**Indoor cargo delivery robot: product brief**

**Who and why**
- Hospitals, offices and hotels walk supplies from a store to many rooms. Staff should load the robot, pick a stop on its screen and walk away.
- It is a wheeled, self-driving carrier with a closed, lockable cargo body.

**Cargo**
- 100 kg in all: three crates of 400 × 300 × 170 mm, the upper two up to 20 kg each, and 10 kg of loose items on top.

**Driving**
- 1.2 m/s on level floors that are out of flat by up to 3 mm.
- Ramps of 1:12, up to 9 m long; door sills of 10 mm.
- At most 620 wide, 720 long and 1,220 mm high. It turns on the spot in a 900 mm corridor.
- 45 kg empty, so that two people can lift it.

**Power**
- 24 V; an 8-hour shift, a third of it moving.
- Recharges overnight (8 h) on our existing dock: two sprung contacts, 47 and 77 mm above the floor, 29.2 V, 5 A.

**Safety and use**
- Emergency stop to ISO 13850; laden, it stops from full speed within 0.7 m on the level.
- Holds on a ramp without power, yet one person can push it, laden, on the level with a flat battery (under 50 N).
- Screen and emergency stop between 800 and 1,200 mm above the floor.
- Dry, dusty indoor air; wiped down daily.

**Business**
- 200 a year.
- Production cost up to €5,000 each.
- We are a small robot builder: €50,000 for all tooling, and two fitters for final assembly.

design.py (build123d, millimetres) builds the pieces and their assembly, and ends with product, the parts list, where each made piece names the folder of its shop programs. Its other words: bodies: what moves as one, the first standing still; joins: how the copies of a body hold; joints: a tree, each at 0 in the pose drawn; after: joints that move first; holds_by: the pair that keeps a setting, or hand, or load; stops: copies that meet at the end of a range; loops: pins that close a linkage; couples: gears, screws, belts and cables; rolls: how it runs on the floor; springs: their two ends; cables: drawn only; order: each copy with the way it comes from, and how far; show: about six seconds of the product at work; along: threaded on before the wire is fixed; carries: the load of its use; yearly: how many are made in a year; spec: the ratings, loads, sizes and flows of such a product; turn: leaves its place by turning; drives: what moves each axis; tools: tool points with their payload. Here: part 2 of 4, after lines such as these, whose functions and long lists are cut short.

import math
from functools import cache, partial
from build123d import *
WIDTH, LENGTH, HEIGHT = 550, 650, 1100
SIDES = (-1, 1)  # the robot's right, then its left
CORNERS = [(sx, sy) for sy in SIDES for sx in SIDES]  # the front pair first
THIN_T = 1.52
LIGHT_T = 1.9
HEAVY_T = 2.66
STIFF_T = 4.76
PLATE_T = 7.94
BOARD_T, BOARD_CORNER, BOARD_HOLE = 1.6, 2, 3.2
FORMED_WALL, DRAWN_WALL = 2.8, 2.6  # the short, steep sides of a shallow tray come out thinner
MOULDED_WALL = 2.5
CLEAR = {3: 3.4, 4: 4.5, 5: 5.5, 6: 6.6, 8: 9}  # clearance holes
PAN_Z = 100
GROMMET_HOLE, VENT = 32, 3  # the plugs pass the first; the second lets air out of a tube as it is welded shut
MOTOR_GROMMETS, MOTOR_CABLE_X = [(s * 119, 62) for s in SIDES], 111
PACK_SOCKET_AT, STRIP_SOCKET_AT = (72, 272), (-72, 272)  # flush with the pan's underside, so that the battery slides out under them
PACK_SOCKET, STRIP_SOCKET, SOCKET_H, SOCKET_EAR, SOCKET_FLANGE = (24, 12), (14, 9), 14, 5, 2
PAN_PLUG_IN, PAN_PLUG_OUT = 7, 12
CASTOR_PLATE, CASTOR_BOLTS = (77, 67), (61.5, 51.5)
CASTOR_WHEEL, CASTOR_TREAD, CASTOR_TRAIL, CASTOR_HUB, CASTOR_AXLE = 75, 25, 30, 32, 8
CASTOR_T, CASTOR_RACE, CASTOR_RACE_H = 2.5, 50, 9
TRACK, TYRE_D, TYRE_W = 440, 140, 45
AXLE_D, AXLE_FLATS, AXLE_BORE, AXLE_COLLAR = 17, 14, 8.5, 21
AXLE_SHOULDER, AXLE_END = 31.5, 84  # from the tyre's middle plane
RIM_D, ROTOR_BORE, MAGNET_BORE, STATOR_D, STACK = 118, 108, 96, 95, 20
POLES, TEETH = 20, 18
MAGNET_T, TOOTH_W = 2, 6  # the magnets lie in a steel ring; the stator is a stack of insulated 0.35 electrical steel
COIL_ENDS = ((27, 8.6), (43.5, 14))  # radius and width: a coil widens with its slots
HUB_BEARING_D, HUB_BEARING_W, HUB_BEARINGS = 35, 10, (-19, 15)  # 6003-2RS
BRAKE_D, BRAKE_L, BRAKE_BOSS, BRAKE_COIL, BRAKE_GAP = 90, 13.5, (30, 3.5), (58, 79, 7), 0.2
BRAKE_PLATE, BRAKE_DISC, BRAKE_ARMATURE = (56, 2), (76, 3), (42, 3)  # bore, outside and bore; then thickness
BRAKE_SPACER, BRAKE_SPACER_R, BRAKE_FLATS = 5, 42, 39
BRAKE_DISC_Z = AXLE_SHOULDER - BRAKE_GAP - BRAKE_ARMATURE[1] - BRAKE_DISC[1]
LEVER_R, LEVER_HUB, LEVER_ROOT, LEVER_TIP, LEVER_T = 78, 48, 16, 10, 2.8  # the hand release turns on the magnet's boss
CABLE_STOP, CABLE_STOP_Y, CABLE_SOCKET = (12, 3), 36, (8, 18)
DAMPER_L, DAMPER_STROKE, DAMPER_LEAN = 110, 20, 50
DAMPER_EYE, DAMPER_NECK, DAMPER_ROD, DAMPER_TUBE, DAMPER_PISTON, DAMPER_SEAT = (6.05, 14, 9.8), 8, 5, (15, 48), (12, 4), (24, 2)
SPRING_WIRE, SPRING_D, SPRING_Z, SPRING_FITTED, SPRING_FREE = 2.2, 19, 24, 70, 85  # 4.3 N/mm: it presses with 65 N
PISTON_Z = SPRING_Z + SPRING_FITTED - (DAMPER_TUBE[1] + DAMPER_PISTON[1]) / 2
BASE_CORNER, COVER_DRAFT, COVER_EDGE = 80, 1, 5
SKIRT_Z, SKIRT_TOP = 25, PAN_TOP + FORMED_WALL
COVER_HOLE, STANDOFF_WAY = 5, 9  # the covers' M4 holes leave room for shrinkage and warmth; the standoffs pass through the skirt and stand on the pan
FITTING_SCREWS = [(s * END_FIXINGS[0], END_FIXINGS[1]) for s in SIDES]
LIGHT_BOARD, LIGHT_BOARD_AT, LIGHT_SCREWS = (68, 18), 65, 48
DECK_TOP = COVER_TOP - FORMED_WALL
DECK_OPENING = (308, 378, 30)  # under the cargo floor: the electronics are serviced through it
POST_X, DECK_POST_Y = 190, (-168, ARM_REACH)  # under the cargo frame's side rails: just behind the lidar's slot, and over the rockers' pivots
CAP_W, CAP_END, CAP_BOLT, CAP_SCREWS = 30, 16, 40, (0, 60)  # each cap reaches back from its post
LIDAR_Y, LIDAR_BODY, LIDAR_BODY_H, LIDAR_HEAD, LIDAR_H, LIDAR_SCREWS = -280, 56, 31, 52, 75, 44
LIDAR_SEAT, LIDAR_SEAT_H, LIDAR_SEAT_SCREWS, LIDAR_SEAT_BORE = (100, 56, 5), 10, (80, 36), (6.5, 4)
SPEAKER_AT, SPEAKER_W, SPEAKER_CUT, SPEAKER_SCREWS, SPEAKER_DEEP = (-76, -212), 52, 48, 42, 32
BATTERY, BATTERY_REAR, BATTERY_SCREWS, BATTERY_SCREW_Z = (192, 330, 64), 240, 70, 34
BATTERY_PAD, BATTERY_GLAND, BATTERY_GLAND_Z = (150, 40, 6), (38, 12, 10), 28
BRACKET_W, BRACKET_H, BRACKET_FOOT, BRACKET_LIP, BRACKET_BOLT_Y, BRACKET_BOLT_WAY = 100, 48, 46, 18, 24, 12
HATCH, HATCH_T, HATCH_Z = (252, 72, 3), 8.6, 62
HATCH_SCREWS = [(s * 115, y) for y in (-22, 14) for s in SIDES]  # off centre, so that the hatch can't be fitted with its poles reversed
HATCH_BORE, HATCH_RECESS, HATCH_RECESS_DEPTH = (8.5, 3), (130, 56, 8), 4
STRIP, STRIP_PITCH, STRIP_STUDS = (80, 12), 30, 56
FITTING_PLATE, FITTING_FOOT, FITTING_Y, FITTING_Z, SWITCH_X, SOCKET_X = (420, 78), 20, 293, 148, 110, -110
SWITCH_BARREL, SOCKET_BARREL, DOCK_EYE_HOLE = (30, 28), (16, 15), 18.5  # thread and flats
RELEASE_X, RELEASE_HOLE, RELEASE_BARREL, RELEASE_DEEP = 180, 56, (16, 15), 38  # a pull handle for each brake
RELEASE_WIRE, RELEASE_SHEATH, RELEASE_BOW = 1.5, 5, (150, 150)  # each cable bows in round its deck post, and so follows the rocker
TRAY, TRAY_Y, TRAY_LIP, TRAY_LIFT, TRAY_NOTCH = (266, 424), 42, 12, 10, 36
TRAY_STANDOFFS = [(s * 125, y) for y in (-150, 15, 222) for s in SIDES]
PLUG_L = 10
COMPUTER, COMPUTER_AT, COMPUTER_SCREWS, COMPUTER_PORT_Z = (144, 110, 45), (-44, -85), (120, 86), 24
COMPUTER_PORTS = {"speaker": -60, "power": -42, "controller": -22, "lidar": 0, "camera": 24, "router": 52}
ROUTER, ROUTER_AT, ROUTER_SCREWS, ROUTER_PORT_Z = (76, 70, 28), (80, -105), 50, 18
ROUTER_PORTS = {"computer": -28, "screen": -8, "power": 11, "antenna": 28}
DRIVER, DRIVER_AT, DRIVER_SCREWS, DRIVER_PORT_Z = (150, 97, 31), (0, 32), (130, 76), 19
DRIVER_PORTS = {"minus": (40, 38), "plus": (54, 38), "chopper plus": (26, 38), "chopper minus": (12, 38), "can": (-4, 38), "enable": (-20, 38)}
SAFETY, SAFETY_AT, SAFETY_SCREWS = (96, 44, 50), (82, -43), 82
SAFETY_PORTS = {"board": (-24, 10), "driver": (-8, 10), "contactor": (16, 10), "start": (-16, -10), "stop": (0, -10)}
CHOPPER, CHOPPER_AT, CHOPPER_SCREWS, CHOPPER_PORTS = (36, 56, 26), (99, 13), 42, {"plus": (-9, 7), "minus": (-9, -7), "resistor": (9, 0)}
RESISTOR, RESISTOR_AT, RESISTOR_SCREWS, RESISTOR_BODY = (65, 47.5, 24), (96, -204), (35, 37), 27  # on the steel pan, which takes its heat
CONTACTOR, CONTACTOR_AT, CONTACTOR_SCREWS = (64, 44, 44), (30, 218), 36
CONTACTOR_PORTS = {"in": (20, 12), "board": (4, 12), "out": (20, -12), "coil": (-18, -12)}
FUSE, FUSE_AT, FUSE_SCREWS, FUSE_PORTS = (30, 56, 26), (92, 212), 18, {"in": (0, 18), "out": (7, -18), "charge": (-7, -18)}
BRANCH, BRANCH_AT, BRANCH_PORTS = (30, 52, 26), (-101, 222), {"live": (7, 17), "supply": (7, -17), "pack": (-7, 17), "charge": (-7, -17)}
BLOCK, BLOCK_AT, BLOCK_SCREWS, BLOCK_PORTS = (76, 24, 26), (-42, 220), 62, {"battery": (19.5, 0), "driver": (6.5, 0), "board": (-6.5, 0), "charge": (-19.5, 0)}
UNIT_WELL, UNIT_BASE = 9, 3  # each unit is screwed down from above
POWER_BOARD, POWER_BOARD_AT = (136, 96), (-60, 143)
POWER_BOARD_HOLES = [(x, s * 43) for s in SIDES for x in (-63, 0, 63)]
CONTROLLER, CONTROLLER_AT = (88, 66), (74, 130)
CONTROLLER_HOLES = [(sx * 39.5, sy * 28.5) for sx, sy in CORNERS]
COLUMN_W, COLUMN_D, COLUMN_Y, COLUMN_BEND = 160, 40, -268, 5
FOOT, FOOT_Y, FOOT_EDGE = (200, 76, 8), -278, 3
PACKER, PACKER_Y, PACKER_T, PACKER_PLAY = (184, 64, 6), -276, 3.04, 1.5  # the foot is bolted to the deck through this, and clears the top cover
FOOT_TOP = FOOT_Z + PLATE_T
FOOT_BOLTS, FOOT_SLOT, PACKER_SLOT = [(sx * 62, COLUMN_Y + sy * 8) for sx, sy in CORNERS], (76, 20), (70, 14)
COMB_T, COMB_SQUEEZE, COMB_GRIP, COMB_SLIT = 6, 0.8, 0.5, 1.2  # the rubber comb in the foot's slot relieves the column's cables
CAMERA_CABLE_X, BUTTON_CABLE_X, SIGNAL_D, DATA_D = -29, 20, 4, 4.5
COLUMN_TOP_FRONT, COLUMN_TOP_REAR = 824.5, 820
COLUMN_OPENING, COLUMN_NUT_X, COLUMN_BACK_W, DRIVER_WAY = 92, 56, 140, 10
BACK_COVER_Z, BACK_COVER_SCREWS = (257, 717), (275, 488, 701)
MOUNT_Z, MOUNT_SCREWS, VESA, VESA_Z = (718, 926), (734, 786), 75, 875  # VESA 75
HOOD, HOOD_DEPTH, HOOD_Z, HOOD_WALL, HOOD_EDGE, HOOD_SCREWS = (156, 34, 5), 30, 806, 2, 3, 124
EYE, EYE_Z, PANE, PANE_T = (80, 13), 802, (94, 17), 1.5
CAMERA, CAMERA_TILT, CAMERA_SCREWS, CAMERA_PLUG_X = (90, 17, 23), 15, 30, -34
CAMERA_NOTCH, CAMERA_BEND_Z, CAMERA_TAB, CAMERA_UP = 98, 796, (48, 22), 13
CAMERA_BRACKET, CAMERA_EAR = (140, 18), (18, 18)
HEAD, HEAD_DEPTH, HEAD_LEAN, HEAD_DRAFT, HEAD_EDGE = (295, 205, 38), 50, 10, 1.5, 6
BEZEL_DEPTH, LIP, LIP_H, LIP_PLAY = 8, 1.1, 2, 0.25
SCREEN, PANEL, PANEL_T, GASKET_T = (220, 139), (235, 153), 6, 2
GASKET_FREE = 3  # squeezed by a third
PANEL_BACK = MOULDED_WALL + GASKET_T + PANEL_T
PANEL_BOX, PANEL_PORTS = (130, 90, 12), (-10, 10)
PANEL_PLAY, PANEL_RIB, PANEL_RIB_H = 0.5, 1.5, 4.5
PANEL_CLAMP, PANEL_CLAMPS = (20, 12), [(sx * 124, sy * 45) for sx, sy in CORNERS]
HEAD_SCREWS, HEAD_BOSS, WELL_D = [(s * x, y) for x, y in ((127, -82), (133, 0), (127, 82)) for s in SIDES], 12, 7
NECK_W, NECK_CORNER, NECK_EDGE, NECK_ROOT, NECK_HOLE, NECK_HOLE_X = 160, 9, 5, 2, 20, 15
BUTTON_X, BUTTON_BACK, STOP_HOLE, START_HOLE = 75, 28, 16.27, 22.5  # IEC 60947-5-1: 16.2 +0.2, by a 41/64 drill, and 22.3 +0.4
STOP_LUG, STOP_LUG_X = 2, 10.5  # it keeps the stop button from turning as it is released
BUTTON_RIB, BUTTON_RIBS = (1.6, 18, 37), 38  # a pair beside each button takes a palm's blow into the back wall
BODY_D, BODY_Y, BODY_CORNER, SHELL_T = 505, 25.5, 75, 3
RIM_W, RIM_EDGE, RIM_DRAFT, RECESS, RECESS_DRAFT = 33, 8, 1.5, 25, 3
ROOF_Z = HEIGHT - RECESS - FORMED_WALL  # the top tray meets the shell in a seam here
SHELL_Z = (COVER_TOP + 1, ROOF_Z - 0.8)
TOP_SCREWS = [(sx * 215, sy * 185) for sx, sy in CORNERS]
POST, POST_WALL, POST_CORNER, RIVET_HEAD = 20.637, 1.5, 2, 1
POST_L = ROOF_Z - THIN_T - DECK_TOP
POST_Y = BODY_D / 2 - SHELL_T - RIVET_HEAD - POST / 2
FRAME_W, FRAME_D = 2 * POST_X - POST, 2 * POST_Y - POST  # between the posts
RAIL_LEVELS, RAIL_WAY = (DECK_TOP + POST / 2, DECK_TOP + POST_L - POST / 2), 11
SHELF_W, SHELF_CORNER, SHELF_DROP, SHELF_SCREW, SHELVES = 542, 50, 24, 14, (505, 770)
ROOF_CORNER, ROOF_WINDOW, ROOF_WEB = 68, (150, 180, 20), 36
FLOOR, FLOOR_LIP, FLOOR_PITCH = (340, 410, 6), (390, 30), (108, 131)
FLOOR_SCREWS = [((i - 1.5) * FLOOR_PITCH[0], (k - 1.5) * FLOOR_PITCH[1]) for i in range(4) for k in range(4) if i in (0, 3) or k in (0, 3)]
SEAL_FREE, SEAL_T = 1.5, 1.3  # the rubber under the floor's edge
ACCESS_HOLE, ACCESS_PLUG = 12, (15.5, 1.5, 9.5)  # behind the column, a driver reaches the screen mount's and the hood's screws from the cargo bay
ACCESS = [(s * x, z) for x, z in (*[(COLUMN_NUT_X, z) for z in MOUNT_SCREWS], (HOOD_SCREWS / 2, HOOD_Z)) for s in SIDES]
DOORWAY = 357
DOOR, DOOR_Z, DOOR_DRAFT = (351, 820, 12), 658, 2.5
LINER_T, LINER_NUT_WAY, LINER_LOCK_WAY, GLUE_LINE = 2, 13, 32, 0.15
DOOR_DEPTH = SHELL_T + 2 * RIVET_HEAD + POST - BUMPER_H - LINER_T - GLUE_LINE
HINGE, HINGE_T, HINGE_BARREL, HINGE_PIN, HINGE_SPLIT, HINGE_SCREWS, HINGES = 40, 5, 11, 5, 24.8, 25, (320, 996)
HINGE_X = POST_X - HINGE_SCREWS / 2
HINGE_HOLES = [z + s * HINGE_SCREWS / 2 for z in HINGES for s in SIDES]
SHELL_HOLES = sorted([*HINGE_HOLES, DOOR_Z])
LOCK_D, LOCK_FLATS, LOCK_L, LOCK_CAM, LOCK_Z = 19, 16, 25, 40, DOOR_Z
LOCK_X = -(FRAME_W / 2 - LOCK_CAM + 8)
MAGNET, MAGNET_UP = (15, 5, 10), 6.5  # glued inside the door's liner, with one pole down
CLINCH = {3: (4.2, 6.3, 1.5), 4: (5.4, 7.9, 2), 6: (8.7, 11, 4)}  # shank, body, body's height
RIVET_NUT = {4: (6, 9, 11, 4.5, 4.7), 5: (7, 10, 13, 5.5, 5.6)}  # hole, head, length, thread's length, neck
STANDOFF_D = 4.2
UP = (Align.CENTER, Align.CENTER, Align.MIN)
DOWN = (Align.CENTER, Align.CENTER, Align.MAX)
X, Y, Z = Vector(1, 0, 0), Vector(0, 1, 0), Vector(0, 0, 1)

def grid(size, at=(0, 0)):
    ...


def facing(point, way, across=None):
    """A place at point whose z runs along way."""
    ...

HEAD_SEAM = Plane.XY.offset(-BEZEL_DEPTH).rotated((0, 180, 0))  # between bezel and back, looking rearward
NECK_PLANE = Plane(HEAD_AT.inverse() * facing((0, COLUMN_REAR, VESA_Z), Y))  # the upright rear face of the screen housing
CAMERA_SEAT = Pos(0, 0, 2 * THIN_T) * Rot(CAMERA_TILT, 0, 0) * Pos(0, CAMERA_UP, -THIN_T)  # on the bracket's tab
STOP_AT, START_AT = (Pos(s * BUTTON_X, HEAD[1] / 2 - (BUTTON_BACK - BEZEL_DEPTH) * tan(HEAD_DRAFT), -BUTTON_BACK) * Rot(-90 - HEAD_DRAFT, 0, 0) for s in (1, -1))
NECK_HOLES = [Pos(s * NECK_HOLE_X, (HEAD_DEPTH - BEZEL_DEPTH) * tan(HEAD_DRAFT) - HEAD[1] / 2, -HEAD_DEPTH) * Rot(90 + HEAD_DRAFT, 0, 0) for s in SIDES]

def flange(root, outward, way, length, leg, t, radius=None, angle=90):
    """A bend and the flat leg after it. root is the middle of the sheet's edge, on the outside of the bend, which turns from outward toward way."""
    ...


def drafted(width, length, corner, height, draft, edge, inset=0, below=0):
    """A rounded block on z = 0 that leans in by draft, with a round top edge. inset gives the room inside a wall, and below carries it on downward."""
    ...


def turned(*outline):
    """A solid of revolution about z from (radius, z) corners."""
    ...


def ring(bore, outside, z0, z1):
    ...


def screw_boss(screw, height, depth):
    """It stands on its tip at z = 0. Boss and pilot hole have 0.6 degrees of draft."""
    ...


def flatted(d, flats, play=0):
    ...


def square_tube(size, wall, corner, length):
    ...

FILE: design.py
def make_battery_hatch():
    with BuildPart() as hatch:
        with BuildSketch():
            RectangleRounded(*HATCH)
        extrude(amount=HATCH_T)
        with BuildSketch(Plane.XY.offset(HATCH_T)):
            RectangleRounded(*HATCH_RECESS)
        extrude(amount=-HATCH_RECESS_DEPTH, mode=Mode.SUBTRACT)
        with Locations(*[(x, y, HATCH_T) for x, y in HATCH_SCREWS]):
            CounterBoreHole(CLEAR[4] / 2, HATCH_BORE[0] / 2, HATCH_BORE[1])
        with Locations(*grid((STRIP_STUDS, STRIP_PITCH))):
            Hole(CLEAR[4] / 2)
    return hatch.part


def make_charging_strip():
    with BuildPart() as strip:
        with BuildSketch():
            RectangleRounded(*STRIP, 3)
        extrude(amount=HEAVY_T)
        with GridLocations(STRIP_STUDS, 0, 2, 1):
            Hole(2)  # flush clinch studs M4
    return strip.part


# ---------------------------------------------------------------- inside the base
def make_battery_bracket():
    """The origin lies in the corner between the battery's rear face and the tub's floor. Fingers draw the battery out by the lip."""
    with BuildPart() as bracket:
        with Locations((0, 2 * LIGHT_T, 0)):
            Box(BRACKET_W, BRACKET_FOOT - 4 * LIGHT_T, LIGHT_T, align=(Align.CENTER, Align.MIN, Align.MIN))
        for y, way, height in ((2 * LIGHT_T, -Y, BRACKET_H), (BRACKET_FOOT - 2 * LIGHT_T, Y, BRACKET_LIP)):
            add(flange((0, y, 0), way, Z, BRACKET_W, height - 2 * LIGHT_T, LIGHT_T))
        tops = bracket.edges().filter_by(Axis.Y).group_by(Axis.Z)
        fillet(tops[-1] + tops[-2], 5)
        for s in SIDES:
            with Locations((s * BATTERY_SCREWS / 2, BRACKET_BOLT_Y, 0)):
                Hole(CLEAR[6] / 2)
            with Locations(facing((s * BATTERY_SCREWS / 2, 0, BATTERY_SCREW_Z), Y)):
                Hole(CLEAR[5] / 2)
    return bracket.part


def make_battery_pad():
    with BuildPart() as pad:
        with BuildSketch():
            RectangleRounded(*BATTERY_PAD[:2], 5)
        extrude(amount=BATTERY_PAD[2])
    return pad.part


def make_fitting_plate():
    """It carries the main switch, the socket, the dock sensor and the brake releases. The origin lies under the face that they bear on."""
    with BuildPart() as plate:
        with Locations((0, HEAVY_T, 0)):
            Box(FITTING_PLATE[0], FITTING_FOOT - HEAVY_T, HEAVY_T, align=(Align.CENTER, Align.MIN, Align.MIN))
        add(flange((0, HEAVY_T, 0), -Y, Z, FITTING_PLATE[0], FITTING_PLATE[1] - 2 * HEAVY_T, HEAVY_T))
        fillet(plate.edges().filter_by(Axis.Z).group_by(Axis.Y)[-1] + plate.edges().filter_by(Axis.Y).group_by(Axis.Z)[-1], 5)
        with Locations(*[(x, y - FITTING_Y) for x, y in FITTING_SCREWS]):
            Hole(CLEAR[4] / 2)
        with BuildSketch(Plane.XZ):
            for x, barrel_ in ((SWITCH_X, SWITCH_BARREL), (SOCKET_X, SOCKET_BARREL), *[(s * RELEASE_X, RELEASE_BARREL) for s in SIDES]):
                with Locations((x, FITTING_Z - SKIRT_TOP)):
                    add(flatted(*barrel_, 0.2))
            with Locations((0, FITTING_Z - SKIRT_TOP)):
                Circle(DOCK_EYE_HOLE / 2)
        extrude(amount=HEAVY_T, mode=Mode.SUBTRACT)
    return plate.part


def make_lidar_seat():
    with BuildPart() as seat:
        with BuildSketch():
            RectangleRounded(*LIDAR_SEAT)
        extrude(amount=LIDAR_SEAT_H)
        with Locations(*grid(LIDAR_SEAT_SCREWS)):
            Hole(CLEAR[4] / 2)
        with Locations(*[facing((x, y, 0), -Z) for x, y in grid((LIDAR_SCREWS, LIDAR_SCREWS))]):
            CounterBoreHole(CLEAR[3] / 2, LIDAR_SEAT_BORE[0] / 2, LIDAR_SEAT_BORE[1])
    return seat.part


def pair(at, dx, dy):
    return [(at[0] + s * dx / 2, at[1] + s * dy / 2) for s in SIDES]


def unit_screws():
    """Where the bought units are screwed into clinch nuts under the tray."""
    return (grid(COMPUTER_SCREWS, COMPUTER_AT) + grid(DRIVER_SCREWS, DRIVER_AT) + pair(ROUTER_AT, ROUTER_SCREWS, 0) + pair(SAFETY_AT, SAFETY_SCREWS, 0) + pair(CHOPPER_AT, 0, CHOPPER_SCREWS)
            + pair(CONTACTOR_AT, CONTACTOR_SCREWS, 0) + pair(FUSE_AT, FUSE_SCREWS, 0) + pair(BRANCH_AT, FUSE_SCREWS, 0) + pair(BLOCK_AT, BLOCK_SCREWS, 0))


def board_standoffs():
    return [(at[0] + x, at[1] + y) for at, holes in ((POWER_BOARD_AT, POWER_BOARD_HOLES), (CONTROLLER_AT, CONTROLLER_HOLES)) for x, y in holes]


def make_electronics_tray():
    w, l = TRAY[0], TRAY[1] - 4 * LIGHT_T
    with BuildPart() as tray:
        with BuildSketch():
            with Locations((0, TRAY_Y)):
                Rectangle(w, l)
            with Locations(*[(x + math.copysign(TRAY_NOTCH / 2, x), y) for x, y in MOTOR_GROMMETS]):
                SlotOverall(2 * TRAY_NOTCH, TRAY_NOTCH, mode=Mode.SUBTRACT)
            for d, spots in ((CLEAR[4], TRAY_STANDOFFS), (CLINCH[4][0], unit_screws()), (STANDOFF_D, board_standoffs())):
                with Locations(*spots):
                    Circle(d / 2, mode=Mode.SUBTRACT)
        extrude(amount=LIGHT_T)
        for s in SIDES:
            add(flange((0, TRAY_Y + s * l / 2, 0), Y * s, Z, w, TRAY_LIP - 2 * LIGHT_T, LIGHT_T))
    return tray.part


def bare_board(size, holes):
    with BuildPart() as board:
        with BuildSketch():
            RectangleRounded(*size, BOARD_CORNER)
            with Locations(*holes):
                Circle(BOARD_HOLE / 2, mode=Mode.SUBTRACT)
        extrude(amount=BOARD_T)
    return board.part


def make_power_board():
    return bare_board(POWER_BOARD, POWER_BOARD_HOLES)


def make_controller_board():
    return bare_board(CONTROLLER, CONTROLLER_HOLES)


def make_light_board():
    return bare_board(LIGHT_BOARD, pair((0, 0), LIGHT_SCREWS, 0))


# ---------------------------------------------------------------- column and screen housing
def make_column_foot():
    with BuildPart() as foot:
        with BuildSketch():
            RectangleRounded(*FOOT)
        extrude(amount=PLATE_T)
        fillet(foot.edges().group_by(Axis.Z)[-1], FOOT_EDGE)
        with BuildSketch():
            with Locations((0, COLUMN_Y - FOOT_Y)):
                SlotOverall(*FOOT_SLOT)
            with Locations(*[(x, y - FOOT_Y) for x, y in FOOT_BOLTS]):
                Circle(3)  # M6
        extrude(amount=PLATE_T, mode=Mode.SUBTRACT)
    return foot.part


def make_column_packer():
    with BuildPart() as packer:
        with BuildSketch():
            RectangleRounded(*PACKER)
            with Locations((0, COLUMN_Y - PACKER_Y)):
                SlotOverall(*PACKER_SLOT, mode=Mode.SUBTRACT)
            with Locations(*[(x, y - PACKER_Y) for x, y in FOOT_BOLTS]):
                Circle(CLEAR[6] / 2, mode=Mode.SUBTRACT)
        extrude(amount=PACKER_T)
    return packer.part


def make_cable_comb():
    """Each cable is pushed in sideways through its slit; the foot's slot then squeezes the comb."""
    cables = {CAMERA_CABLE_X: SIGNAL_D, -BUTTON_CABLE_X: SIGNAL_D, PANEL_PORTS[0]: SIGNAL_D, PANEL_PORTS[1]: DATA_D, BUTTON_CABLE_X: SIGNAL_D}
    with BuildPart() as comb:
        with BuildSketch():
            SlotOverall(FOOT_SLOT[0] + COMB_SQUEEZE, FOOT_SLOT[1] + COMB_SQUEEZE)
            for x, d in cables.items():
                with Locations((x, 0)):
                    Circle((d - COMB_GRIP) / 2, mode=Mode.SUBTRACT)
                    Rectangle(COMB_SLIT, FOOT_SLOT[1], align=(Align.CENTER, Align.MIN), mode=Mode.SUBTRACT)
        extrude(amount=COMB_T)
    return comb.part


def column_nuts():
    return [(s * COLUMN_NUT_X, z) for z in BACK_COVER_SCREWS + MOUNT_SCREWS for s in SIDES]


def make_column():
    front, rear, flat = COLUMN_TOP_FRONT - FOOT_TOP, COLUMN_TOP_REAR - FOOT_TOP, COLUMN_D / 2 - COLUMN_BEND - HEAVY_T
    with BuildPart() as column:
        with BuildSketch():
            RectangleRounded(COLUMN_W, COLUMN_D, COLUMN_BEND + HEAVY_T)
            RectangleRounded(COLUMN_W - 2 * HEAVY_T, COLUMN_D - 2 * HEAVY_T, COLUMN_BEND, mode=Mode.SUBTRACT)
            Rectangle(COLUMN_OPENING, COLUMN_D, align=(Align.CENTER, Align.MIN), mode=Mode.SUBTRACT)
        extrude(amount=front)
        with BuildSketch(Plane.YZ):  # the top follows the screen housing's lean
            with BuildLine():
                Polyline((-flat, front), (flat, rear), (COLUMN_D, rear), (COLUMN_D, front), close=True)
            make_face()
        extrude(amount=COLUMN_W, both=True, mode=Mode.SUBTRACT)
        with BuildSketch(Plane.XZ):
            with Locations((0, front)):
                RectangleRounded(CAMERA_NOTCH, 2 * (COLUMN_TOP_FRONT - CAMERA_BEND_Z), 3)
            with Locations(*pair((0, HOOD_Z - FOOT_TOP), HOOD_SCREWS, 0)):
                Circle(CLEAR[4] / 2)
        extrude(amount=COLUMN_D, mode=Mode.SUBTRACT)
        with BuildSketch(Plane.XZ):
            with Locations(*[(x, z - FOOT_TOP) for x, z in column_nuts()]):
                Circle(CLINCH[4][0] / 2)
            with Locations(*pair((0, HOOD_Z - FOOT_TOP), HOOD_SCREWS, 0)):
                Circle(DRIVER_WAY / 2)  # the hood's screws and their driver pass here
        extrude(amount=-COLUMN_D, mode=Mode.SUBTRACT)
    return column.part


def rear_plate(span, t, holes):
    """A plate on the column's rear lips; y runs up from its lower edge."""
    with BuildPart() as plate:
        with BuildSketch():
            with Locations((0, (span[1] - span[0]) / 2)):
                RectangleRounded(COLUMN_BACK_W, span[1] - span[0], 4)
            for x, z, d in holes:
                with Locations((x, z - span[0])):
                    Circle(d / 2, mode=Mode.SUBTRACT)
        extrude(amount=t)
    return plate.part


def make_column_back():
    return rear_plate(BACK_COVER_Z, THIN_T, [(x, z, CLEAR[4]) for x, z in column_nuts() if z in BACK_COVER_SCREWS])


def make_screen_mount():
    return rear_plate(MOUNT_Z, STIFF_T, [(x, z, CLEAR[4]) for x, z in column_nuts() if z in MOUNT_SCREWS] + [(x, z, CLINCH[4][0]) for x, z in grid((VESA, VESA), (0, VESA_Z))])


def hood_form(inset=0, below=0):
    return drafted(*HOOD, HOOD_DEPTH, HEAD_DRAFT, HOOD_EDGE, inset, below)


def hood_eye():
    with BuildPart() as eye:
        with BuildSketch(Plane.XY.offset(HOOD_DEPTH - HOOD_WALL)):
            with Locations((0, EYE_Z - HOOD_Z)):
                SlotOverall(*EYE)
        extrude(amount=HOOD_WALL)
    return eye.part


def make_camera_hood():
    with BuildPart() as hood:
        add(hood_form())
        add(hood_form(HOOD_WALL, 1), mode=Mode.SUBTRACT)
        add(hood_eye(), mode=Mode.SUBTRACT)
        with Locations(*pair((0, 0), HOOD_SCREWS, 0)):
            add(screw_boss(4.2, HOOD_DEPTH - HOOD_WALL + 0.5, HOOD_DEPTH - HOOD_WALL))
    return hood.part


def make_camera_pane():
    with BuildPart() as pane:
        with BuildSketch():
            RectangleRounded(*PANE, 3)
        extrude(amount=PANE_T)
    return pane.part

def make_camera_bracket():
    """Two ears take the hood's screws; the tab between them tips the camera down."""
    with BuildPart() as bracket:
        with BuildSketch() as flat:
            Rectangle(*CAMERA_BRACKET, align=(Align.CENTER, Align.MAX))
            with Locations(*pair((0, 0), CAMERA_BRACKET[0] - CAMERA_EAR[0], 0)):
                Rectangle(*CAMERA_EAR, align=(Align.CENTER, Align.MIN))
            fillet(flat.vertices().group_by(Axis.Y)[0] + flat.vertices().group_by(Axis.Y)[-1], 3)
            with Locations(*pair((0, HOOD_Z - CAMERA_BEND_Z), HOOD_SCREWS, 0)):
                Circle(CLEAR[4] / 2, mode=Mode.SUBTRACT)
        extrude(amount=THIN_T)
        add(flange((0, 0, 0), Y, Z, *CAMERA_TAB, THIN_T, angle=CAMERA_TILT))
        with Locations(*[CAMERA_SEAT * Pos(x, y) for x, y in pair((0, 0), CAMERA_SCREWS, 0)]):
            Hole(CLEAR[3] / 2)
    return bracket.part


def bezel_form(inset=0, below=0):
    with BuildPart() as form:
        with Locations((0, 0, -BEZEL_DEPTH)):
            add(drafted(*HEAD, BEZEL_DEPTH, HEAD_DRAFT, HEAD_EDGE, inset, below))
    return form.part


def bezel_window():
    with BuildPart() as window:
        with BuildSketch(Plane.XY.offset(-MOULDED_WALL)):
            RectangleRounded(*SCREEN, 2)
        extrude(amount=MOULDED_WALL, taper=-15)
    return window.part


def head_band(outer, inner, depth):
    """A band round the housing's seam, between two insets."""
    with BuildPart() as band:
        with BuildSketch(Plane.XY.offset(-BEZEL_DEPTH)):
            RectangleRounded(HEAD[0] - 2 * outer, HEAD[1] - 2 * outer, HEAD[2] - outer)
            RectangleRounded(HEAD[0] - 2 * inner, HEAD[1] - 2 * inner, HEAD[2] - inner, mode=Mode.SUBTRACT)
        extrude(amount=-depth)
    return band.part


def make_bezel():
    with BuildPart() as bezel:
        add(bezel_form())
        add(bezel_form(MOULDED_WALL, 1), mode=Mode.SUBTRACT)
        add(bezel_window(), mode=Mode.SUBTRACT)
        add(head_band(MOULDED_WALL - LIP, MOULDED_WALL, LIP_H))  # the lip that locates the back
        for grow, draft, mode in ((PANEL_PLAY + PANEL_RIB, HEAD_DRAFT, Mode.ADD), (PANEL_PLAY, -HEAD_DRAFT, Mode.SUBTRACT)):  # the rib that locates the panel
            with BuildSketch(Plane.XY.offset(-MOULDED_WALL).reverse()):
                RectangleRounded(PANEL[0] + 2 * grow, PANEL[1] + 2 * grow, 2 + grow)
            extrude(amount=PANEL_RIB_H, taper=draft, mode=mode)
        for spots, depth in ((HEAD_SCREWS, HEAD_BOSS), (PANEL_CLAMPS, PANEL_BACK)):
            with Locations(*[(x, y, -depth) for x, y in spots]):
                add(screw_boss(2.9, depth - MOULDED_WALL + 0.5, depth - MOULDED_WALL))
    return bezel.part


def screen_back_tub(inset=0, below=0):
    with BuildPart() as tub:
        with Locations(HEAD_SEAM.location):
            add(drafted(*HEAD, HEAD_DEPTH - BEZEL_DEPTH, HEAD_DRAFT, HEAD_EDGE, inset, below))
    return tub.part


def screen_back_form(inset=0, below=0):
    """A shallow tub, with a wedge low on its back whose upright face meets the screen mount. The wall keeps its thickness round the wedge's root."""
    out = -inset
    with BuildPart() as neck:
        with BuildSketch(HEAD_SEAM):
            with Locations((0, -HEAD[1] / 5)):
                RectangleRounded(NECK_W + 2 * out, HEAD[1] * 3 / 5 + 2 * out, NECK_CORNER + out)
        extrude(amount=2 * HEAD_DEPTH, taper=HEAD_DRAFT)
        split(bisect_by=NECK_PLANE.offset(out), keep=Keep.BOTTOM)
        fillet(neck.faces().filter_by(NECK_PLANE).edges(), NECK_EDGE + out)
    with BuildPart() as form:
        add(screen_back_tub(inset, below))
        add(neck.part)
        fillet(form.edges(Select.NEW).filter_by_position(Axis.Z, -2 * HEAD_DEPTH, -HEAD_DEPTH / 2), NECK_ROOT + inset)
    return form.part


def screw_wells():
    floor, r = HEAD_BOSS + 2, WELL_D / 2
    with BuildPart() as wells:
        with Locations(*HEAD_SCREWS):
            add(turned((0, -HEAD_BOSS), (CLEAR[3] / 2, -HEAD_BOSS), (CLEAR[3] / 2, -floor), (r, -floor), (r + 0.7, -HEAD_DEPTH), (0, -HEAD_DEPTH)))
    return wells.part


def button_ribs():
    with BuildPart() as ribs:
        with BuildSketch(Plane.XY.offset(1 - HEAD_DEPTH)):
            with Locations(*[(s * BUTTON_X + side * BUTTON_RIBS / 2, HEAD[1] / 2) for s, side in CORNERS]):
                Rectangle(BUTTON_RIB[0], 2 * BUTTON_RIB[1])
        extrude(amount=BUTTON_RIB[2], taper=0.6)
        add(screen_back_tub(MOULDED_WALL - 0.5), mode=Mode.INTERSECT)
    return ribs.part


def moulded_screen_back():
    with BuildPart() as back:
        add(screen_back_form())
        add(screen_back_form(MOULDED_WALL, 1), mode=Mode.SUBTRACT)
        add(head_band(MOULDED_WALL - LIP - LIP_PLAY, 2 * MOULDED_WALL, LIP_H + 0.3), mode=Mode.SUBTRACT)
        add(button_ribs())
        with Locations(*[(x, y, -HEAD_BOSS) for x, y in HEAD_SCREWS]):
            Cone(WELL_D / 2 + 2.4, WELL_D / 2 + 1.7, HEAD_DEPTH - HEAD_BOSS - MOULDED_WALL + 0.5, align=DOWN)
        add(screw_wells(), mode=Mode.SUBTRACT)
    return back.part


def make_screen_back():
    with BuildPart() as back:
        add(moulded_screen_back())
        for place, d in screen_back_holes():
            with Locations(place):
                Cylinder(d / 2, 4 * MOULDED_WALL, mode=Mode.SUBTRACT)
    return back.part


def screen_back_holes():
    return [(STOP_AT, STOP_HOLE), (STOP_AT * Pos(STOP_LUG_X, 0), STOP_LUG), (START_AT, START_HOLE), *[(place, NECK_HOLE) for place in NECK_HOLES], *[(NECK_PLANE.location * Pos(x, y), CLEAR[4]) for x, y in grid((VESA, VESA))]]


def make_screen_gasket():
    with BuildPart() as gasket:
        with BuildSketch():
            RectangleRounded(*PANEL, 2)
            RectangleRounded(SCREEN[0] + 2, SCREEN[1] + 2, 2, mode=Mode.SUBTRACT)
        extrude(amount=GASKET_FREE)
    return gasket.part


def make_panel_clamp():
    with BuildPart() as clamp:
        with BuildSketch():
            with Locations((-4, 0)):
                RectangleRounded(*PANEL_CLAMP, 3)
        extrude(amount=HEAVY_T)
        Hole(CLEAR[3] / 2)
    return clamp.part


# ---------------------------------------------------------------- cargo body
def post_holes(rear):
    """Holes for rivet nuts. A post's +y face looks into the body."""
    shelves = [(facing((0, POST / 2, z - SHELF_SCREW - DECK_TOP), Y), RIVET_NUT[5][0]) for z in SHELVES]
    return shelves + [(facing((0, -POST / 2, z - DECK_TOP), -Y), RIVET_NUT[4][0]) for z in SHELL_HOLES if rear]


def body_bolt_holes():
    """A body bolt clamps the rail's +y wall alone; its head passes the other."""
    return [(facing((0, s * POST / 2, y + CAP_BOLT - BODY_Y + FRAME_D / 2), Y * s), d) for s, d in ((-1, RAIL_WAY), (1, CLEAR[6])) for y in DECK_POST_Y]


def rail_vent(length):
    return [(facing((0, POST / 2, length / 2), Y), VENT)]


def frame_tube(length, holes):
    with BuildPart() as tube:
        add(square_tube(POST, POST_WALL, POST_CORNER, length))
        for place, d in holes:
            with Locations(place):
                Hole(d / 2, 2 * POST_WALL)
    return tube.part


def make_front_post():
    return frame_tube(POST_L, post_holes(rear=False))


def make_rear_post():
    return frame_tube(POST_L, post_holes(rear=True))


def make_side_rail():
    return frame_tube(FRAME_D, rail_vent(FRAME_D) + body_bolt_holes())


def make_top_rail():
    return frame_tube(FRAME_D, rail_vent(FRAME_D))


def make_cross_rail():
    return frame_tube(FRAME_W, rail_vent(FRAME_W))


def make_cargo_floor():
    """It shuts the deck's opening between the rails. Two folded lips stiffen it, and by them it is lifted out through the doorway."""
    with BuildPart() as floor:
        with BuildSketch():
            RectangleRounded(*FLOOR)
            with Locations(*FLOOR_SCREWS):
                Circle(CLEAR[4] / 2, mode=Mode.SUBTRACT)
        extrude(amount=HEAVY_T)
        for s in SIDES:
            add(flange((s * FLOOR[0] / 2, 0, 0), X * s, Z, *FLOOR_LIP, HEAVY_T))
        fillet(floor.edges().filter_by(Axis.X).group_by(Axis.Z)[-1], 10)
    return floor.part


def make_floor_seal():
    with BuildPart() as seal:
        with BuildSketch():
            RectangleRounded(*FLOOR)
            RectangleRounded(*DECK_OPENING, mode=Mode.SUBTRACT)
            with Locations(*FLOOR_SCREWS):
                Circle(CLEAR[4] / 2, mode=Mode.SUBTRACT)
        extrude(amount=SEAL_FREE)
    return seal.part


def make_shelf():
    """A sheet under z = 0 with its four edges folded down."""
    w, l = SHELF_W - 4 * THIN_T, FRAME_D - 2 * RIVET_HEAD - 4 * THIN_T
    with BuildPart() as shelf:
        with BuildSketch():
            RectangleRounded(w, l, SHELF_CORNER)
        extrude(amount=-THIN_T)
        for s in SIDES:
            add(flange((0, s * l / 2, 0), Y * s, -Z, w - 2 * SHELF_CORNER, SHELF_DROP - 2 * THIN_T, THIN_T))
            add(flange((s * w / 2, 0, 0), X * s, -Z, l - 2 * SHELF_CORNER, SHELF_DROP - 2 * THIN_T, THIN_T))
        with Locations(*[facing((s * POST_X, 0, -SHELF_SCREW), Y) for s in SIDES]):
            Hole(CLEAR[5] / 2)
    return shelf.part


def make_cargo_roof():
    """It lies under z = 0 and carries the top tray; its folded sides back the shell's upper edge."""
    w, l = SHELF_W - 4 * THIN_T, 2 * POST_Y + POST
    with BuildPart() as roof:
        with BuildSketch():
            RectangleRounded(w, l, ROOF_CORNER)
            with GridLocations(ROOF_WINDOW[0] + ROOF_WEB, ROOF_WINDOW[1] + ROOF_WEB, 2, 2):
                RectangleRounded(*ROOF_WINDOW, mode=Mode.SUBTRACT)
            with Locations(*TOP_SCREWS):
                Circle(CLINCH[4][0] / 2, mode=Mode.SUBTRACT)
        extrude(amount=-THIN_T)
        for s in SIDES:
            add(flange((s * w / 2, 0, 0), X * s, -Z, l - 2 * ROOF_CORNER, SHELF_DROP - 2 * THIN_T, THIN_T))
    return roof.part


def make_cargo_shell():
    with BuildPart() as shell:
        with BuildSketch():
            RectangleRounded(WIDTH, BODY_D, BODY_CORNER)
            RectangleRounded(WIDTH - 2 * SHELL_T, BODY_D - 2 * SHELL_T, BODY_CORNER - SHELL_T, mode=Mode.SUBTRACT)
            Rectangle(DOORWAY, BODY_D, align=(Align.CENTER, Align.MIN), mode=Mode.SUBTRACT)
        extrude(amount=SHELL_Z[1] - SHELL_Z[0])
        with Locations(*[facing((s * POST_X, BODY_D / 2, z - SHELL_Z[0]), Y) for s in SIDES for z in SHELL_HOLES]):
            Hole(CLEAR[4] / 2, 2 * SHELL_T)
        with Locations(*[facing((x, -BODY_D / 2, z - SHELL_Z[0]), -Y) for x, z in ACCESS]):
            Hole(ACCESS_HOLE / 2, 2 * SHELL_T)
    return shell.part


def top_tray_form(inset=0, below=0):
    height = HEIGHT - ROOF_Z
    with BuildPart() as form:
        add(drafted(WIDTH, BODY_D, BODY_CORNER, height, RIM_DRAFT, RIM_EDGE, inset, below))
        with Locations(Pos(0, 0, height) * Rot(180, 0, 0)):
            add(drafted(WIDTH - 2 * RIM_W, BODY_D - 2 * RIM_W, BODY_CORNER - RIM_W, RECESS, RECESS_DRAFT, RIM_EDGE, -inset), mode=Mode.SUBTRACT)
        fillet(form.faces().sort_by(Axis.Z)[-1].inner_wires()[0].edges(), RIM_EDGE - inset)
    return form.part


def make_top_tray():
    with BuildPart() as tray:
        add(top_tray_form())
        with Locations((0, 0, DRAWN_WALL - FORMED_WALL)):
            add(top_tray_form(DRAWN_WALL, 1), mode=Mode.SUBTRACT)
        with Locations(*TOP_SCREWS):
            Hole(COVER_HOLE / 2)
    return tray.part


def door_form(inset=0, below=0):
    return drafted(*DOOR, DOOR_DEPTH, DOOR_DRAFT, COVER_EDGE, inset, below)


def door_holes():
    return [(HINGE_SCREWS / 2 - HINGE_X, z - DOOR_Z) for z in HINGE_HOLES]


def lock_hole():
    with BuildSketch() as hole:
        with Locations((-LOCK_X, LOCK_Z - DOOR_Z)):
            add(flatted(LOCK_D, LOCK_FLATS, 0.2))
    return hole.sketch


def make_door():
    """Seen from behind the robot: hinged at -x, locked at +x."""
    with BuildPart() as door:
        add(door_form())
        with Locations((0, 0, DRAWN_WALL - FORMED_WALL)):
            add(door_form(DRAWN_WALL, 1), mode=Mode.SUBTRACT)
        with BuildSketch():
            add(lock_hole())
            with Locations(*door_holes()):
                Circle(CLEAR[4] / 2)
        extrude(amount=DOOR_DEPTH, mode=Mode.SUBTRACT)
    return door.part


def make_door_liner():
    """Cemented on the door's rim, it closes the tray to a box that doesn't twist. A socket spanner passes its holes."""
    with BuildPart() as liner:
        with BuildSketch():
            RectangleRounded(*DOOR)
            for d, spots in ((LINER_NUT_WAY, door_holes()), (LINER_LOCK_WAY, [(-LOCK_X, LOCK_Z - DOOR_Z)])):
                with Locations(*spots):
                    Circle(d / 2, mode=Mode.SUBTRACT)
        extrude(amount=LINER_T)
    return liner.part


# ---------------------------------------------------------------- bought: hub motor, with its axle along +z
def make_hub_tyre():
    with BuildPart() as tyre:
        add(ring(RIM_D, TYRE_D, -TYRE_W / 2, TYRE_W / 2))
        fillet(tyre.edges().filter_by(GeomType.CIRCLE).group_by(SortBy.RADIUS)[-1], 5)
        for z in (-7, 7):
            add(ring(TYRE_D - 4, TYRE_D + 2, z - 1.25, z + 1.25), mode=Mode.SUBTRACT)
    return tyre.part


def make_hub_rotor():
    seat, floor, face = HUB_BEARING_D / 2, HUB_BEARINGS[0], -TYRE_W / 2
    return turned((0, face - 1), (seat + 4, face - 1), (seat + 7, face), (RIM_D / 2, face), (RIM_D / 2, -floor), (ROTOR_BORE / 2, -floor), (ROTOR_BORE / 2, floor), (seat + 3.5, floor),
                  (seat + 3.5, floor + HUB_BEARING_W), (seat, floor + HUB_BEARING_W), (seat, floor), (seat - 3, floor), (seat - 3, floor - 1.5), (0, floor - 1.5))


def make_hub_cover():
    seat, low, high, face = HUB_BEARING_D / 2, HUB_BEARINGS[1], HUB_BEARINGS[1] + HUB_BEARING_W, TYRE_W / 2
    end = BRAKE_DISC_Z + BRAKE_DISC[1] - 0.3
    with BuildPart() as cover:
        add(turned((seat, low), (seat + 3.5, low), (seat + 3.5, -HUB_BEARINGS[0]), (RIM_D / 2, -HUB_BEARINGS[0]), (RIM_D / 2, face), (seat + 3.5, face), (seat + 3.5, end),
                   (seat - 4, end), (seat - 4, high), (seat, high)))
        with Locations(*[(0, s * (BRAKE_FLATS + AXLE_D) / 2, high) for s in SIDES]):
            Box(BRAKE_D, AXLE_D, AXLE_D, align=UP, mode=Mode.SUBTRACT)  # these flats drive the brake's disc
        with Locations((0, 0, face)):
            with PolarLocations((RIM_D + ROTOR_BORE) / 4, 6):
                Cylinder(2.4, 1.6, align=UP)  # screw heads
    return cover.part


def make_hub_magnets():
    with BuildPart() as magnets:
        add(ring(MAGNET_BORE, ROTOR_BORE, -STACK / 2, STACK / 2))
        with PolarLocations(MAGNET_BORE / 2, POLES):
            Box(2 * MAGNET_T, 2, STACK, mode=Mode.SUBTRACT)
    return magnets.part


def make_hub_stator():
    with BuildPart() as stator:
        with BuildSketch():
            Circle(STATOR_D / 2)
            Circle(STATOR_D / 2 - 2.5, mode=Mode.SUBTRACT)
            with PolarLocations(STATOR_D / 2, TEETH, start_angle=180 / TEETH):
                Rectangle(8, 2.5, mode=Mode.SUBTRACT)
            with PolarLocations(STATOR_D / 2 - 13, TEETH):
                Rectangle(23, TOOTH_W)
            Circle(26)
        extrude(amount=STACK / 2, both=True)
        add(turned((0, -STACK), (22, -STACK), (22, -6), (AXLE_COLLAR / 2, -6), (AXLE_COLLAR / 2, 6), (22, 6), (22, STACK), (0, STACK)), mode=Mode.SUBTRACT)
    return stator.part


def make_hub_windings():
    with BuildPart() as coil:
        for radius, width in COIL_ENDS:
            with BuildSketch(Plane.YZ.offset(radius)):
                RectangleRounded(width, STACK + 9, 4)
        loft(ruled=True)
        Box(STATOR_D, TOOTH_W, STACK, mode=Mode.SUBTRACT)
    with BuildPart() as windings:
        with PolarLocations(0, TEETH):
            add(coil.part)
        add(ring(56, 62, STACK / 2 + 3.5, STACK / 2 + 5))  # the links between the coils
    return windings.part


def make_hub_sensors():
    return ring(46, 76, STACK / 2 + 5, STACK / 2 + 5 + BOARD_T)


def make_hub_axle():
    r, collar, inner, outer = AXLE_D / 2, AXLE_COLLAR / 2, HUB_BEARINGS[1], HUB_BEARINGS[0]
    with BuildPart() as axle:
        add(turned((0, outer), (r, outer), (r, outer + HUB_BEARING_W), (collar, outer + HUB_BEARING_W), (collar, inner), (r, inner), (r, inner + HUB_BEARING_W), (collar, inner + HUB_BEARING_W),
                   (collar, AXLE_SHOULDER), (r, AXLE_SHOULDER), (r, AXLE_END), (AXLE_BORE / 2, AXLE_END), (AXLE_BORE / 2, STACK / 2), (0, STACK / 2)))
        with Locations(*[(0, s * (AXLE_FLATS + AXLE_D) / 2, AXLE_SHOULDER) for s in SIDES]):
            Box(AXLE_D, AXLE_D, AXLE_END, align=UP, mode=Mode.SUBTRACT)
    return axle.part


def make_brake_magnet():
    """It sits on the axle's flats, and carries the end plate on three spacers. Its springs are not drawn"""
    with BuildPart() as magnet:
        with BuildSketch(Plane.XY.offset(AXLE_SHOULDER)):
            Circle(BRAKE_D / 2)
        extrude(amount=BRAKE_L - BRAKE_BOSS[1])
        with Locations((0, 0, AXLE_SHOULDER)):
            Cylinder(BRAKE_BOSS[0] / 2, BRAKE_L, align=UP)
        with BuildSketch(Plane.XY.offset(AXLE_SHOULDER)):
            add(flatted(AXLE_D, AXLE_FLATS))
        extrude(amount=BRAKE_L, mode=Mode.SUBTRACT)
        add(make_brake_coil(), mode=Mode.SUBTRACT)
        with Locations((0, 0, BRAKE_DISC_Z)):
            with PolarLocations(BRAKE_SPACER_R, 3):
                Cylinder(BRAKE_SPACER / 2, AXLE_SHOULDER - BRAKE_DISC_Z, align=UP)
        add(ring(BRAKE_PLATE[0], BRAKE_D, BRAKE_DISC_Z - BRAKE_PLATE[1], BRAKE_DISC_Z))
    return magnet.part


def make_brake_coil():
    return ring(*BRAKE_COIL[:2], AXLE_SHOULDER, AXLE_SHOULDER + BRAKE_COIL[2])


def make_brake_armature():
    with BuildPart() as armature:
        with BuildSketch(Plane.XY.offset(BRAKE_DISC_Z + BRAKE_DISC[1])):
            Circle(BRAKE_D / 2)
            Circle(BRAKE_ARMATURE[0] / 2, mode=Mode.SUBTRACT)
            with PolarLocations(BRAKE_D / 2, 3):
                SlotCenterToCenter(BRAKE_D - 2 * BRAKE_SPACER_R, BRAKE_SPACER + 0.1, mode=Mode.SUBTRACT)
        extrude(amount=BRAKE_ARMATURE[1])
    return armature.part


def make_brake_disc():
    with BuildPart() as disc:
        with BuildSketch(Plane.XY.offset(BRAKE_DISC_Z)):
            Circle(BRAKE_DISC[0] / 2)
            add(flatted(HUB_BEARING_D + 7, BRAKE_FLATS, 0.1), mode=Mode.SUBTRACT)
        extrude(amount=BRAKE_DISC[1])
    return disc.part


def make_brake_lever():
    """Its middle plane is z = 0, and it points along +y. As it turns, ramps in the magnet draw the armature off the disc and a switch opens; they are not drawn"""
    with BuildPart() as lever:
        with BuildSketch():
            Circle(LEVER_HUB / 2)
            Polygon((-LEVER_ROOT / 2, 0), (LEVER_ROOT / 2, 0), (LEVER_TIP / 2, LEVER_R), (-LEVER_TIP / 2, LEVER_R), align=None)
            with Locations((0, LEVER_R)):
                Circle(LEVER_TIP / 2)
            Circle(BRAKE_BOSS[0] / 2 + 0.05, mode=Mode.SUBTRACT)
        extrude(amount=LEVER_T / 2, both=True)
    return lever.part


def make_brake_cable_stop():
    """It is fixed on the magnet's back, on one side of the lever, and takes the end of the sheath."""
    with BuildPart() as stop:
        with BuildSketch():
            with Locations((CABLE_STOP_Y, -CABLE_STOP[0])):
                RectangleRounded(CABLE_STOP[0], LEVER_R + CABLE_STOP[0] + 2, 2, align=(Align.CENTER, Align.MIN))
        extrude(amount=CABLE_STOP[1] / 2, both=True)
        with Locations(facing((CABLE_STOP_Y - CABLE_STOP[0] / 2, LEVER_R, 0), X)):
            Cylinder(CABLE_SOCKET[0] / 2, CABLE_SOCKET[1], align=UP)
            Cylinder(RELEASE_WIRE / 2 + 0.25, CABLE_SOCKET[1], align=UP, mode=Mode.SUBTRACT)
    return stop.part


def make_hub_inner_race():
    return ring(AXLE_D, 22.8, 0, HUB_BEARING_W)


def make_hub_outer_race():
    return ring(23, HUB_BEARING_D, 0, HUB_BEARING_W)


# ---------------------------------------------------------------- bought: castor, with its wheel trailing at -x
def make_castor_plate():
    crown = 2 * CASTOR_T + CASTOR_RACE_H
    with BuildPart() as plate:
        with BuildSketch():
            RectangleRounded(*CASTOR_PLATE, 6)
            with Locations(*grid(CASTOR_BOLTS)):
                Circle(4.1, mode=Mode.SUBTRACT)
        extrude(amount=-CASTOR_T)
        add(turned((0, -CASTOR_T), (18, -CASTOR_T), (23, -CASTOR_T - 4), (5, -CASTOR_T - 4), (5, -crown - 0.2), (7.4, -crown - 0.2), (4.8, -crown - 2.6), (0, -crown - 2.6)))  # upper race, king pin
    return plate.part


def make_castor_fork():
    top, axle, legs = -CASTOR_T - CASTOR_RACE_H, CASTOR_WHEEL / 2 - PAN_Z, CASTOR_HUB + 2 * CASTOR_T
    with BuildPart() as fork:
        with BuildSketch(Plane.YZ):
            with Locations((0, top - PAN_Z)):
                RectangleRounded(legs, 2 * PAN_Z, 2.5 * CASTOR_T)
                RectangleRounded(CASTOR_HUB, 2 * (PAN_Z - CASTOR_T), 1.5 * CASTOR_T, mode=Mode.SUBTRACT)
        extrude(amount=CASTOR_WHEEL, both=True)
        with BuildSketch(Plane.XZ):
            with Locations((-CASTOR_TRAIL, axle)):
                Circle(1.3 * CASTOR_AXLE)
            with Locations((0, top - CASTOR_RACE_H / 2)):
                Rectangle(CASTOR_RACE, CASTOR_RACE_H)
            make_hull()
        extrude(amount=CASTOR_WHEEL, both=True, mode=Mode.INTERSECT)
        with Locations((0, 0, top)):
            Cone(CASTOR_RACE / 2, 23, CASTOR_RACE_H / 2, align=UP)  # lower race
            Cylinder(5.1, 3 * CASTOR_RACE_H, mode=Mode.SUBTRACT)
        with Locations(facing((-CASTOR_TRAIL, 0, axle), Y)):
            Cylinder(CASTOR_AXLE / 2, legs + 1.6 * CASTOR_AXLE)
        for s in SIDES:  # the axle's head and nut
            with BuildSketch(Plane(facing((-CASTOR_TRAIL, s * legs / 2, axle), Y * s))):
                RegularPolygon(0.8 * CASTOR_AXLE, 6, major_radius=False)
            extrude(amount=0.65 * CASTOR_AXLE)
    return fork.part


def make_castor_wheel():
    axle = facing((-CASTOR_TRAIL, 0, CASTOR_WHEEL / 2 - PAN_Z), Y)
    with BuildPart() as wheel:
        with Locations(axle):
            Cylinder(CASTOR_WHEEL / 2, CASTOR_TREAD)
        fillet(wheel.edges().filter_by(GeomType.CIRCLE), 0.16 * CASTOR_TREAD)
        with Locations(*[axle * Pos(0, 0, s * CASTOR_TREAD / 2) for s in SIDES]):
            Cylinder(0.38 * CASTOR_WHEEL, 0.06 * CASTOR_TREAD, mode=Mode.SUBTRACT)  # the rim lies in from the tread
            Cylinder(0.33 * CASTOR_WHEEL, 0.6 * CASTOR_TREAD, mode=Mode.SUBTRACT)
        with Locations(axle):
            Cylinder(0.9 * CASTOR_AXLE + 2, CASTOR_HUB - 0.4)
            Cylinder(CASTOR_AXLE / 2 + 0.1, 2 * CASTOR_HUB, mode=Mode.SUBTRACT)
    return wheel.part


# ---------------------------------------------------------------- bought: coil-over damper, from its lower eye along +z
def with_eye(shank, z):
    bore, outside, width = DAMPER_EYE
    with BuildPart() as end:
        add(shank)
        with Locations(facing((0, 0, z), X)):
            Cylinder(outside / 2, width)
            Cylinder(bore / 2, width, mode=Mode.SUBTRACT)
    return end.part


def make_damper_rod():
    neck, seat, rod, piston, under, top = DAMPER_NECK / 2, DAMPER_SEAT[0] / 2, DAMPER_ROD / 2, DAMPER_PISTON[0] / 2, SPRING_Z - DAMPER_SEAT[1], PISTON_Z + DAMPER_PISTON[1]
    return with_eye(turned((0, 0), (neck, 0), (neck, under), (seat, under), (seat, SPRING_Z), (rod, SPRING_Z), (rod, PISTON_Z), (piston, PISTON_Z), (piston, top), (0, top)), 0)


def make_damper_body():
    neck, seat, tube, gland, bore = DAMPER_NECK / 2, DAMPER_SEAT[0] / 2, DAMPER_TUBE[0] / 2, DAMPER_ROD / 2 + 0.03, DAMPER_PISTON[0] / 2 + 0.03
    high, floor, roof = SPRING_Z + SPRING_FITTED, PISTON_Z - DAMPER_STROKE / 2, PISTON_Z + DAMPER_PISTON[1] + DAMPER_STROKE / 2
    low, back = high - DAMPER_TUBE[1], high + DAMPER_SEAT[1]
    return with_eye(turned((gland, low), (tube, low), (tube, high), (seat, high), (seat, back), (neck, back), (neck, DAMPER_L), (0, DAMPER_L), (0, roof), (bore, roof), (bore, floor), (gland, floor)), DAMPER_L)


def make_damper_spring():
    return ring(SPRING_D - SPRING_WIRE, SPRING_D + SPRING_WIRE, 0, SPRING_FITTED)


# ---------------------------------------------------------------- bought: electrics
def plug(width=11, height=8):
    """A keyed plug in its socket, along z."""
    with BuildPart() as pair_:
        Box(width + 2, height + 2, 3, align=UP)
        Box(width, height, PLUG_L, align=UP)
        with Locations((0, height / 2, 3)):
            Box(3, 2, 5, align=UP)  # latch
    return pair_.part


def cased(size, screws, fins=0):
    """A unit's case on z = 0, with wells for its M4 screws and cooling fins on top."""
    with BuildPart() as case:
        with BuildSketch():
            RectangleRounded(*size[:2], 4)
        extrude(amount=size[2])
        if fins:
            with Locations((0, -size[1] / 8, size[2])):
                with GridLocations(size[0] / (fins + 1), 0, fins, 1):
                    Box(6, size[1] * 0.7, 7, align=DOWN, mode=Mode.SUBTRACT)
        with Locations(*[(x, y, size[2]) for x, y in screws]):
            CounterBoreHole(CLEAR[4] / 2, UNIT_WELL / 2, size[2] - UNIT_BASE)
    return case.part


def front_ported(size, screws, ports, height, fins=0):
    with BuildPart() as unit:
        add(cased(size, screws, fins))
        with Locations(*[facing((x, -size[1] / 2, height), -Y) for x in ports.values()]):
            add(plug())
    return unit.part


def top_ported(size, screws, ports, fins=0):
    with BuildPart() as unit:
        add(cased(size, screws, fins))
        with Locations(*[(x, y, size[2]) for x, y in ports.values()]):
            add(plug(9, 9))
    return unit.part


def make_computer():
    return front_ported(COMPUTER, grid(COMPUTER_SCREWS), COMPUTER_PORTS, COMPUTER_PORT_Z, 11)


def make_router():
    return front_ported(ROUTER, pair((0, 0), ROUTER_SCREWS, 0), ROUTER_PORTS, ROUTER_PORT_Z)


def make_motor_driver():
    with BuildPart() as driver:
        add(top_ported(DRIVER, grid(DRIVER_SCREWS), DRIVER_PORTS, 11))
        with Locations(*[facing((s * DRIVER[0] / 2, y - DRIVER_AT[1], DRIVER_PORT_Z), X * s) for s, (x, y) in zip(SIDES, MOTOR_GROMMETS)]):
            add(plug(26, 11))
    return driver.part


def make_contactor():
    return top_ported(CONTACTOR, pair((0, 0), CONTACTOR_SCREWS, 0), CONTACTOR_PORTS)


def make_safety_relay():
    return top_ported(SAFETY, pair((0, 0), SAFETY_SCREWS, 0), SAFETY_PORTS)

def make_brake_chopper():
    return top_ported(CHOPPER, pair((0, 0), 0, CHOPPER_SCREWS), CHOPPER_PORTS)


def make_brake_resistor():
    """Its lead leaves the end at +x."""
    with BuildPart() as resistor:
        Box(*RESISTOR[:2], UNIT_BASE, align=UP)
        Box(RESISTOR[0], RESISTOR_BODY, RESISTOR[2], align=UP)
        with Locations((0, 0, RESISTOR[2])):
            with GridLocations(0, RESISTOR_BODY / 5, 1, 4):
                Box(RESISTOR[0], 2.5, 4, align=DOWN, mode=Mode.SUBTRACT)  # between its fins
        with Locations(*grid(RESISTOR_SCREWS)):
            Hole(CLEAR[4] / 2)
    return resistor.part


def make_fuse_holder():
    return top_ported(FUSE, pair((0, 0), FUSE_SCREWS, 0), FUSE_PORTS)


def make_branch_fuses():
    return top_ported(BRANCH, pair((0, 0), FUSE_SCREWS, 0), BRANCH_PORTS)


def make_minus_block():
    return top_ported(BLOCK, pair((0, 0), BLOCK_SCREWS, 0), BLOCK_PORTS)


def make_door_magnet():
    with BuildPart() as magnet:
        Box(*MAGNET, align=UP)
    return magnet.part


def make_battery():
    """The origin lies under the middle of its rear face."""
    with BuildPart() as battery:
        Box(*BATTERY, align=(Align.CENTER, Align.MAX, Align.MIN))
        fillet(battery.edges().filter_by(Axis.Y), 3)
        with Locations(*[facing((s * BATTERY_SCREWS / 2, 0, BATTERY_SCREW_Z), -Y) for s in SIDES]):
            Cylinder(2.5, 10, align=UP, mode=Mode.SUBTRACT)
        with Locations(facing((PACK_SOCKET_AT[0], 0, BATTERY_GLAND_Z), Y)):
            Box(*BATTERY_GLAND, align=UP)  # its leads leave here
    return battery.part


def pan_socket(size):
    """Its mouth lies on z = 0 and looks down; its ears lie on the pan."""
    with BuildPart() as socket:
        with BuildSketch():
            RectangleRounded(*size, 1)
        extrude(amount=SOCKET_H)
        with BuildSketch(Plane.XY.offset(HEAVY_T)):
            RectangleRounded(size[0] + 4 * SOCKET_EAR, size[1] + 4, 4)
            with GridLocations(size[0] + 2 * SOCKET_EAR, 0, 2, 1):
                Circle(CLEAR[3] / 2, mode=Mode.SUBTRACT)
        extrude(amount=SOCKET_FLANGE)
        add(pan_plug(size), mode=Mode.SUBTRACT)
    return socket.part


def pan_plug(size):
    with BuildPart() as plug_:
        Box(*size, PAN_PLUG_OUT, align=DOWN)
        with BuildSketch() as nose:
            Rectangle(size[0] - 3, size[1] - 3)
            chamfer(nose.vertices().group_by(Axis.X)[0], 2)  # it goes in one way only
        extrude(amount=PAN_PLUG_IN)
    return plug_.part


def make_lidar():
    with BuildPart() as lidar:
        with BuildSketch():
            RectangleRounded(LIDAR_BODY, LIDAR_BODY, 6)
        extrude(amount=LIDAR_BODY_H)
        r = LIDAR_HEAD / 2
        add(turned((0, LIDAR_BODY_H), (r, LIDAR_BODY_H), (r, LIDAR_BODY_H + 10), (r - 1, LIDAR_BODY_H + 11), (r - 4, LIDAR_H - 6), (r - 2, LIDAR_H - 6), (r - 2, LIDAR_H - 2), (r - 4, LIDAR_H), (0, LIDAR_H)))
        with Locations(*grid((LIDAR_SCREWS, LIDAR_SCREWS))):
            Cylinder(1.5, 8, align=UP, mode=Mode.SUBTRACT)
        with Locations(*[facing((s * LIDAR_BODY / 4, LIDAR_BODY / 2, LIDAR_BODY_H / 2), Y) for s in SIDES]):
            add(plug())
    return lidar.part


def make_speaker():
    """The flange's back lies on z = 0, and the sound goes to +z."""
    cut = SPEAKER_CUT / 2
    with BuildPart() as speaker:
        with BuildSketch():
            RectangleRounded(SPEAKER_W, SPEAKER_W, 5)
            Circle(cut - 2, mode=Mode.SUBTRACT)
            with Locations(*grid((SPEAKER_SCREWS, SPEAKER_SCREWS))):
                Circle(CLEAR[3] / 2, mode=Mode.SUBTRACT)
        extrude(amount=0.8)
        add(turned((0, -SPEAKER_DEEP), (20, -SPEAKER_DEEP), (20, -18), (17, -18), (cut - 0.6, 0), (cut - 0.6, 0.8), (cut - 3, 2.4), (cut - 6, 0.8), (8, -12), (0, -9)))
        with Locations((0, 18, -SPEAKER_DEEP + 8)):
            Box(9, 5, 4, align=(Align.CENTER, Align.MIN, Align.CENTER))  # terminals
    return speaker.part


def make_depth_camera():
    """Its back lies on z = 0, and it looks along +z."""
    with BuildPart() as camera:
        with BuildSketch():
            RectangleRounded(*CAMERA[:2], 4)
        extrude(amount=CAMERA[2])
        with Locations((0, 0, CAMERA[2])):
            with GridLocations(20, 0, 4, 1):
                Cylinder(4, 2, mode=Mode.SUBTRACT)  # lenses and projector
        with Locations(*pair((0, 0), CAMERA_SCREWS, 0)):
            Cylinder(1.5, 6, align=UP, mode=Mode.SUBTRACT)
        with Locations((CAMERA_PLUG_X, 2, 0)):
            Box(11, 8, 17, align=DOWN)  # angled USB plug
    return camera.part
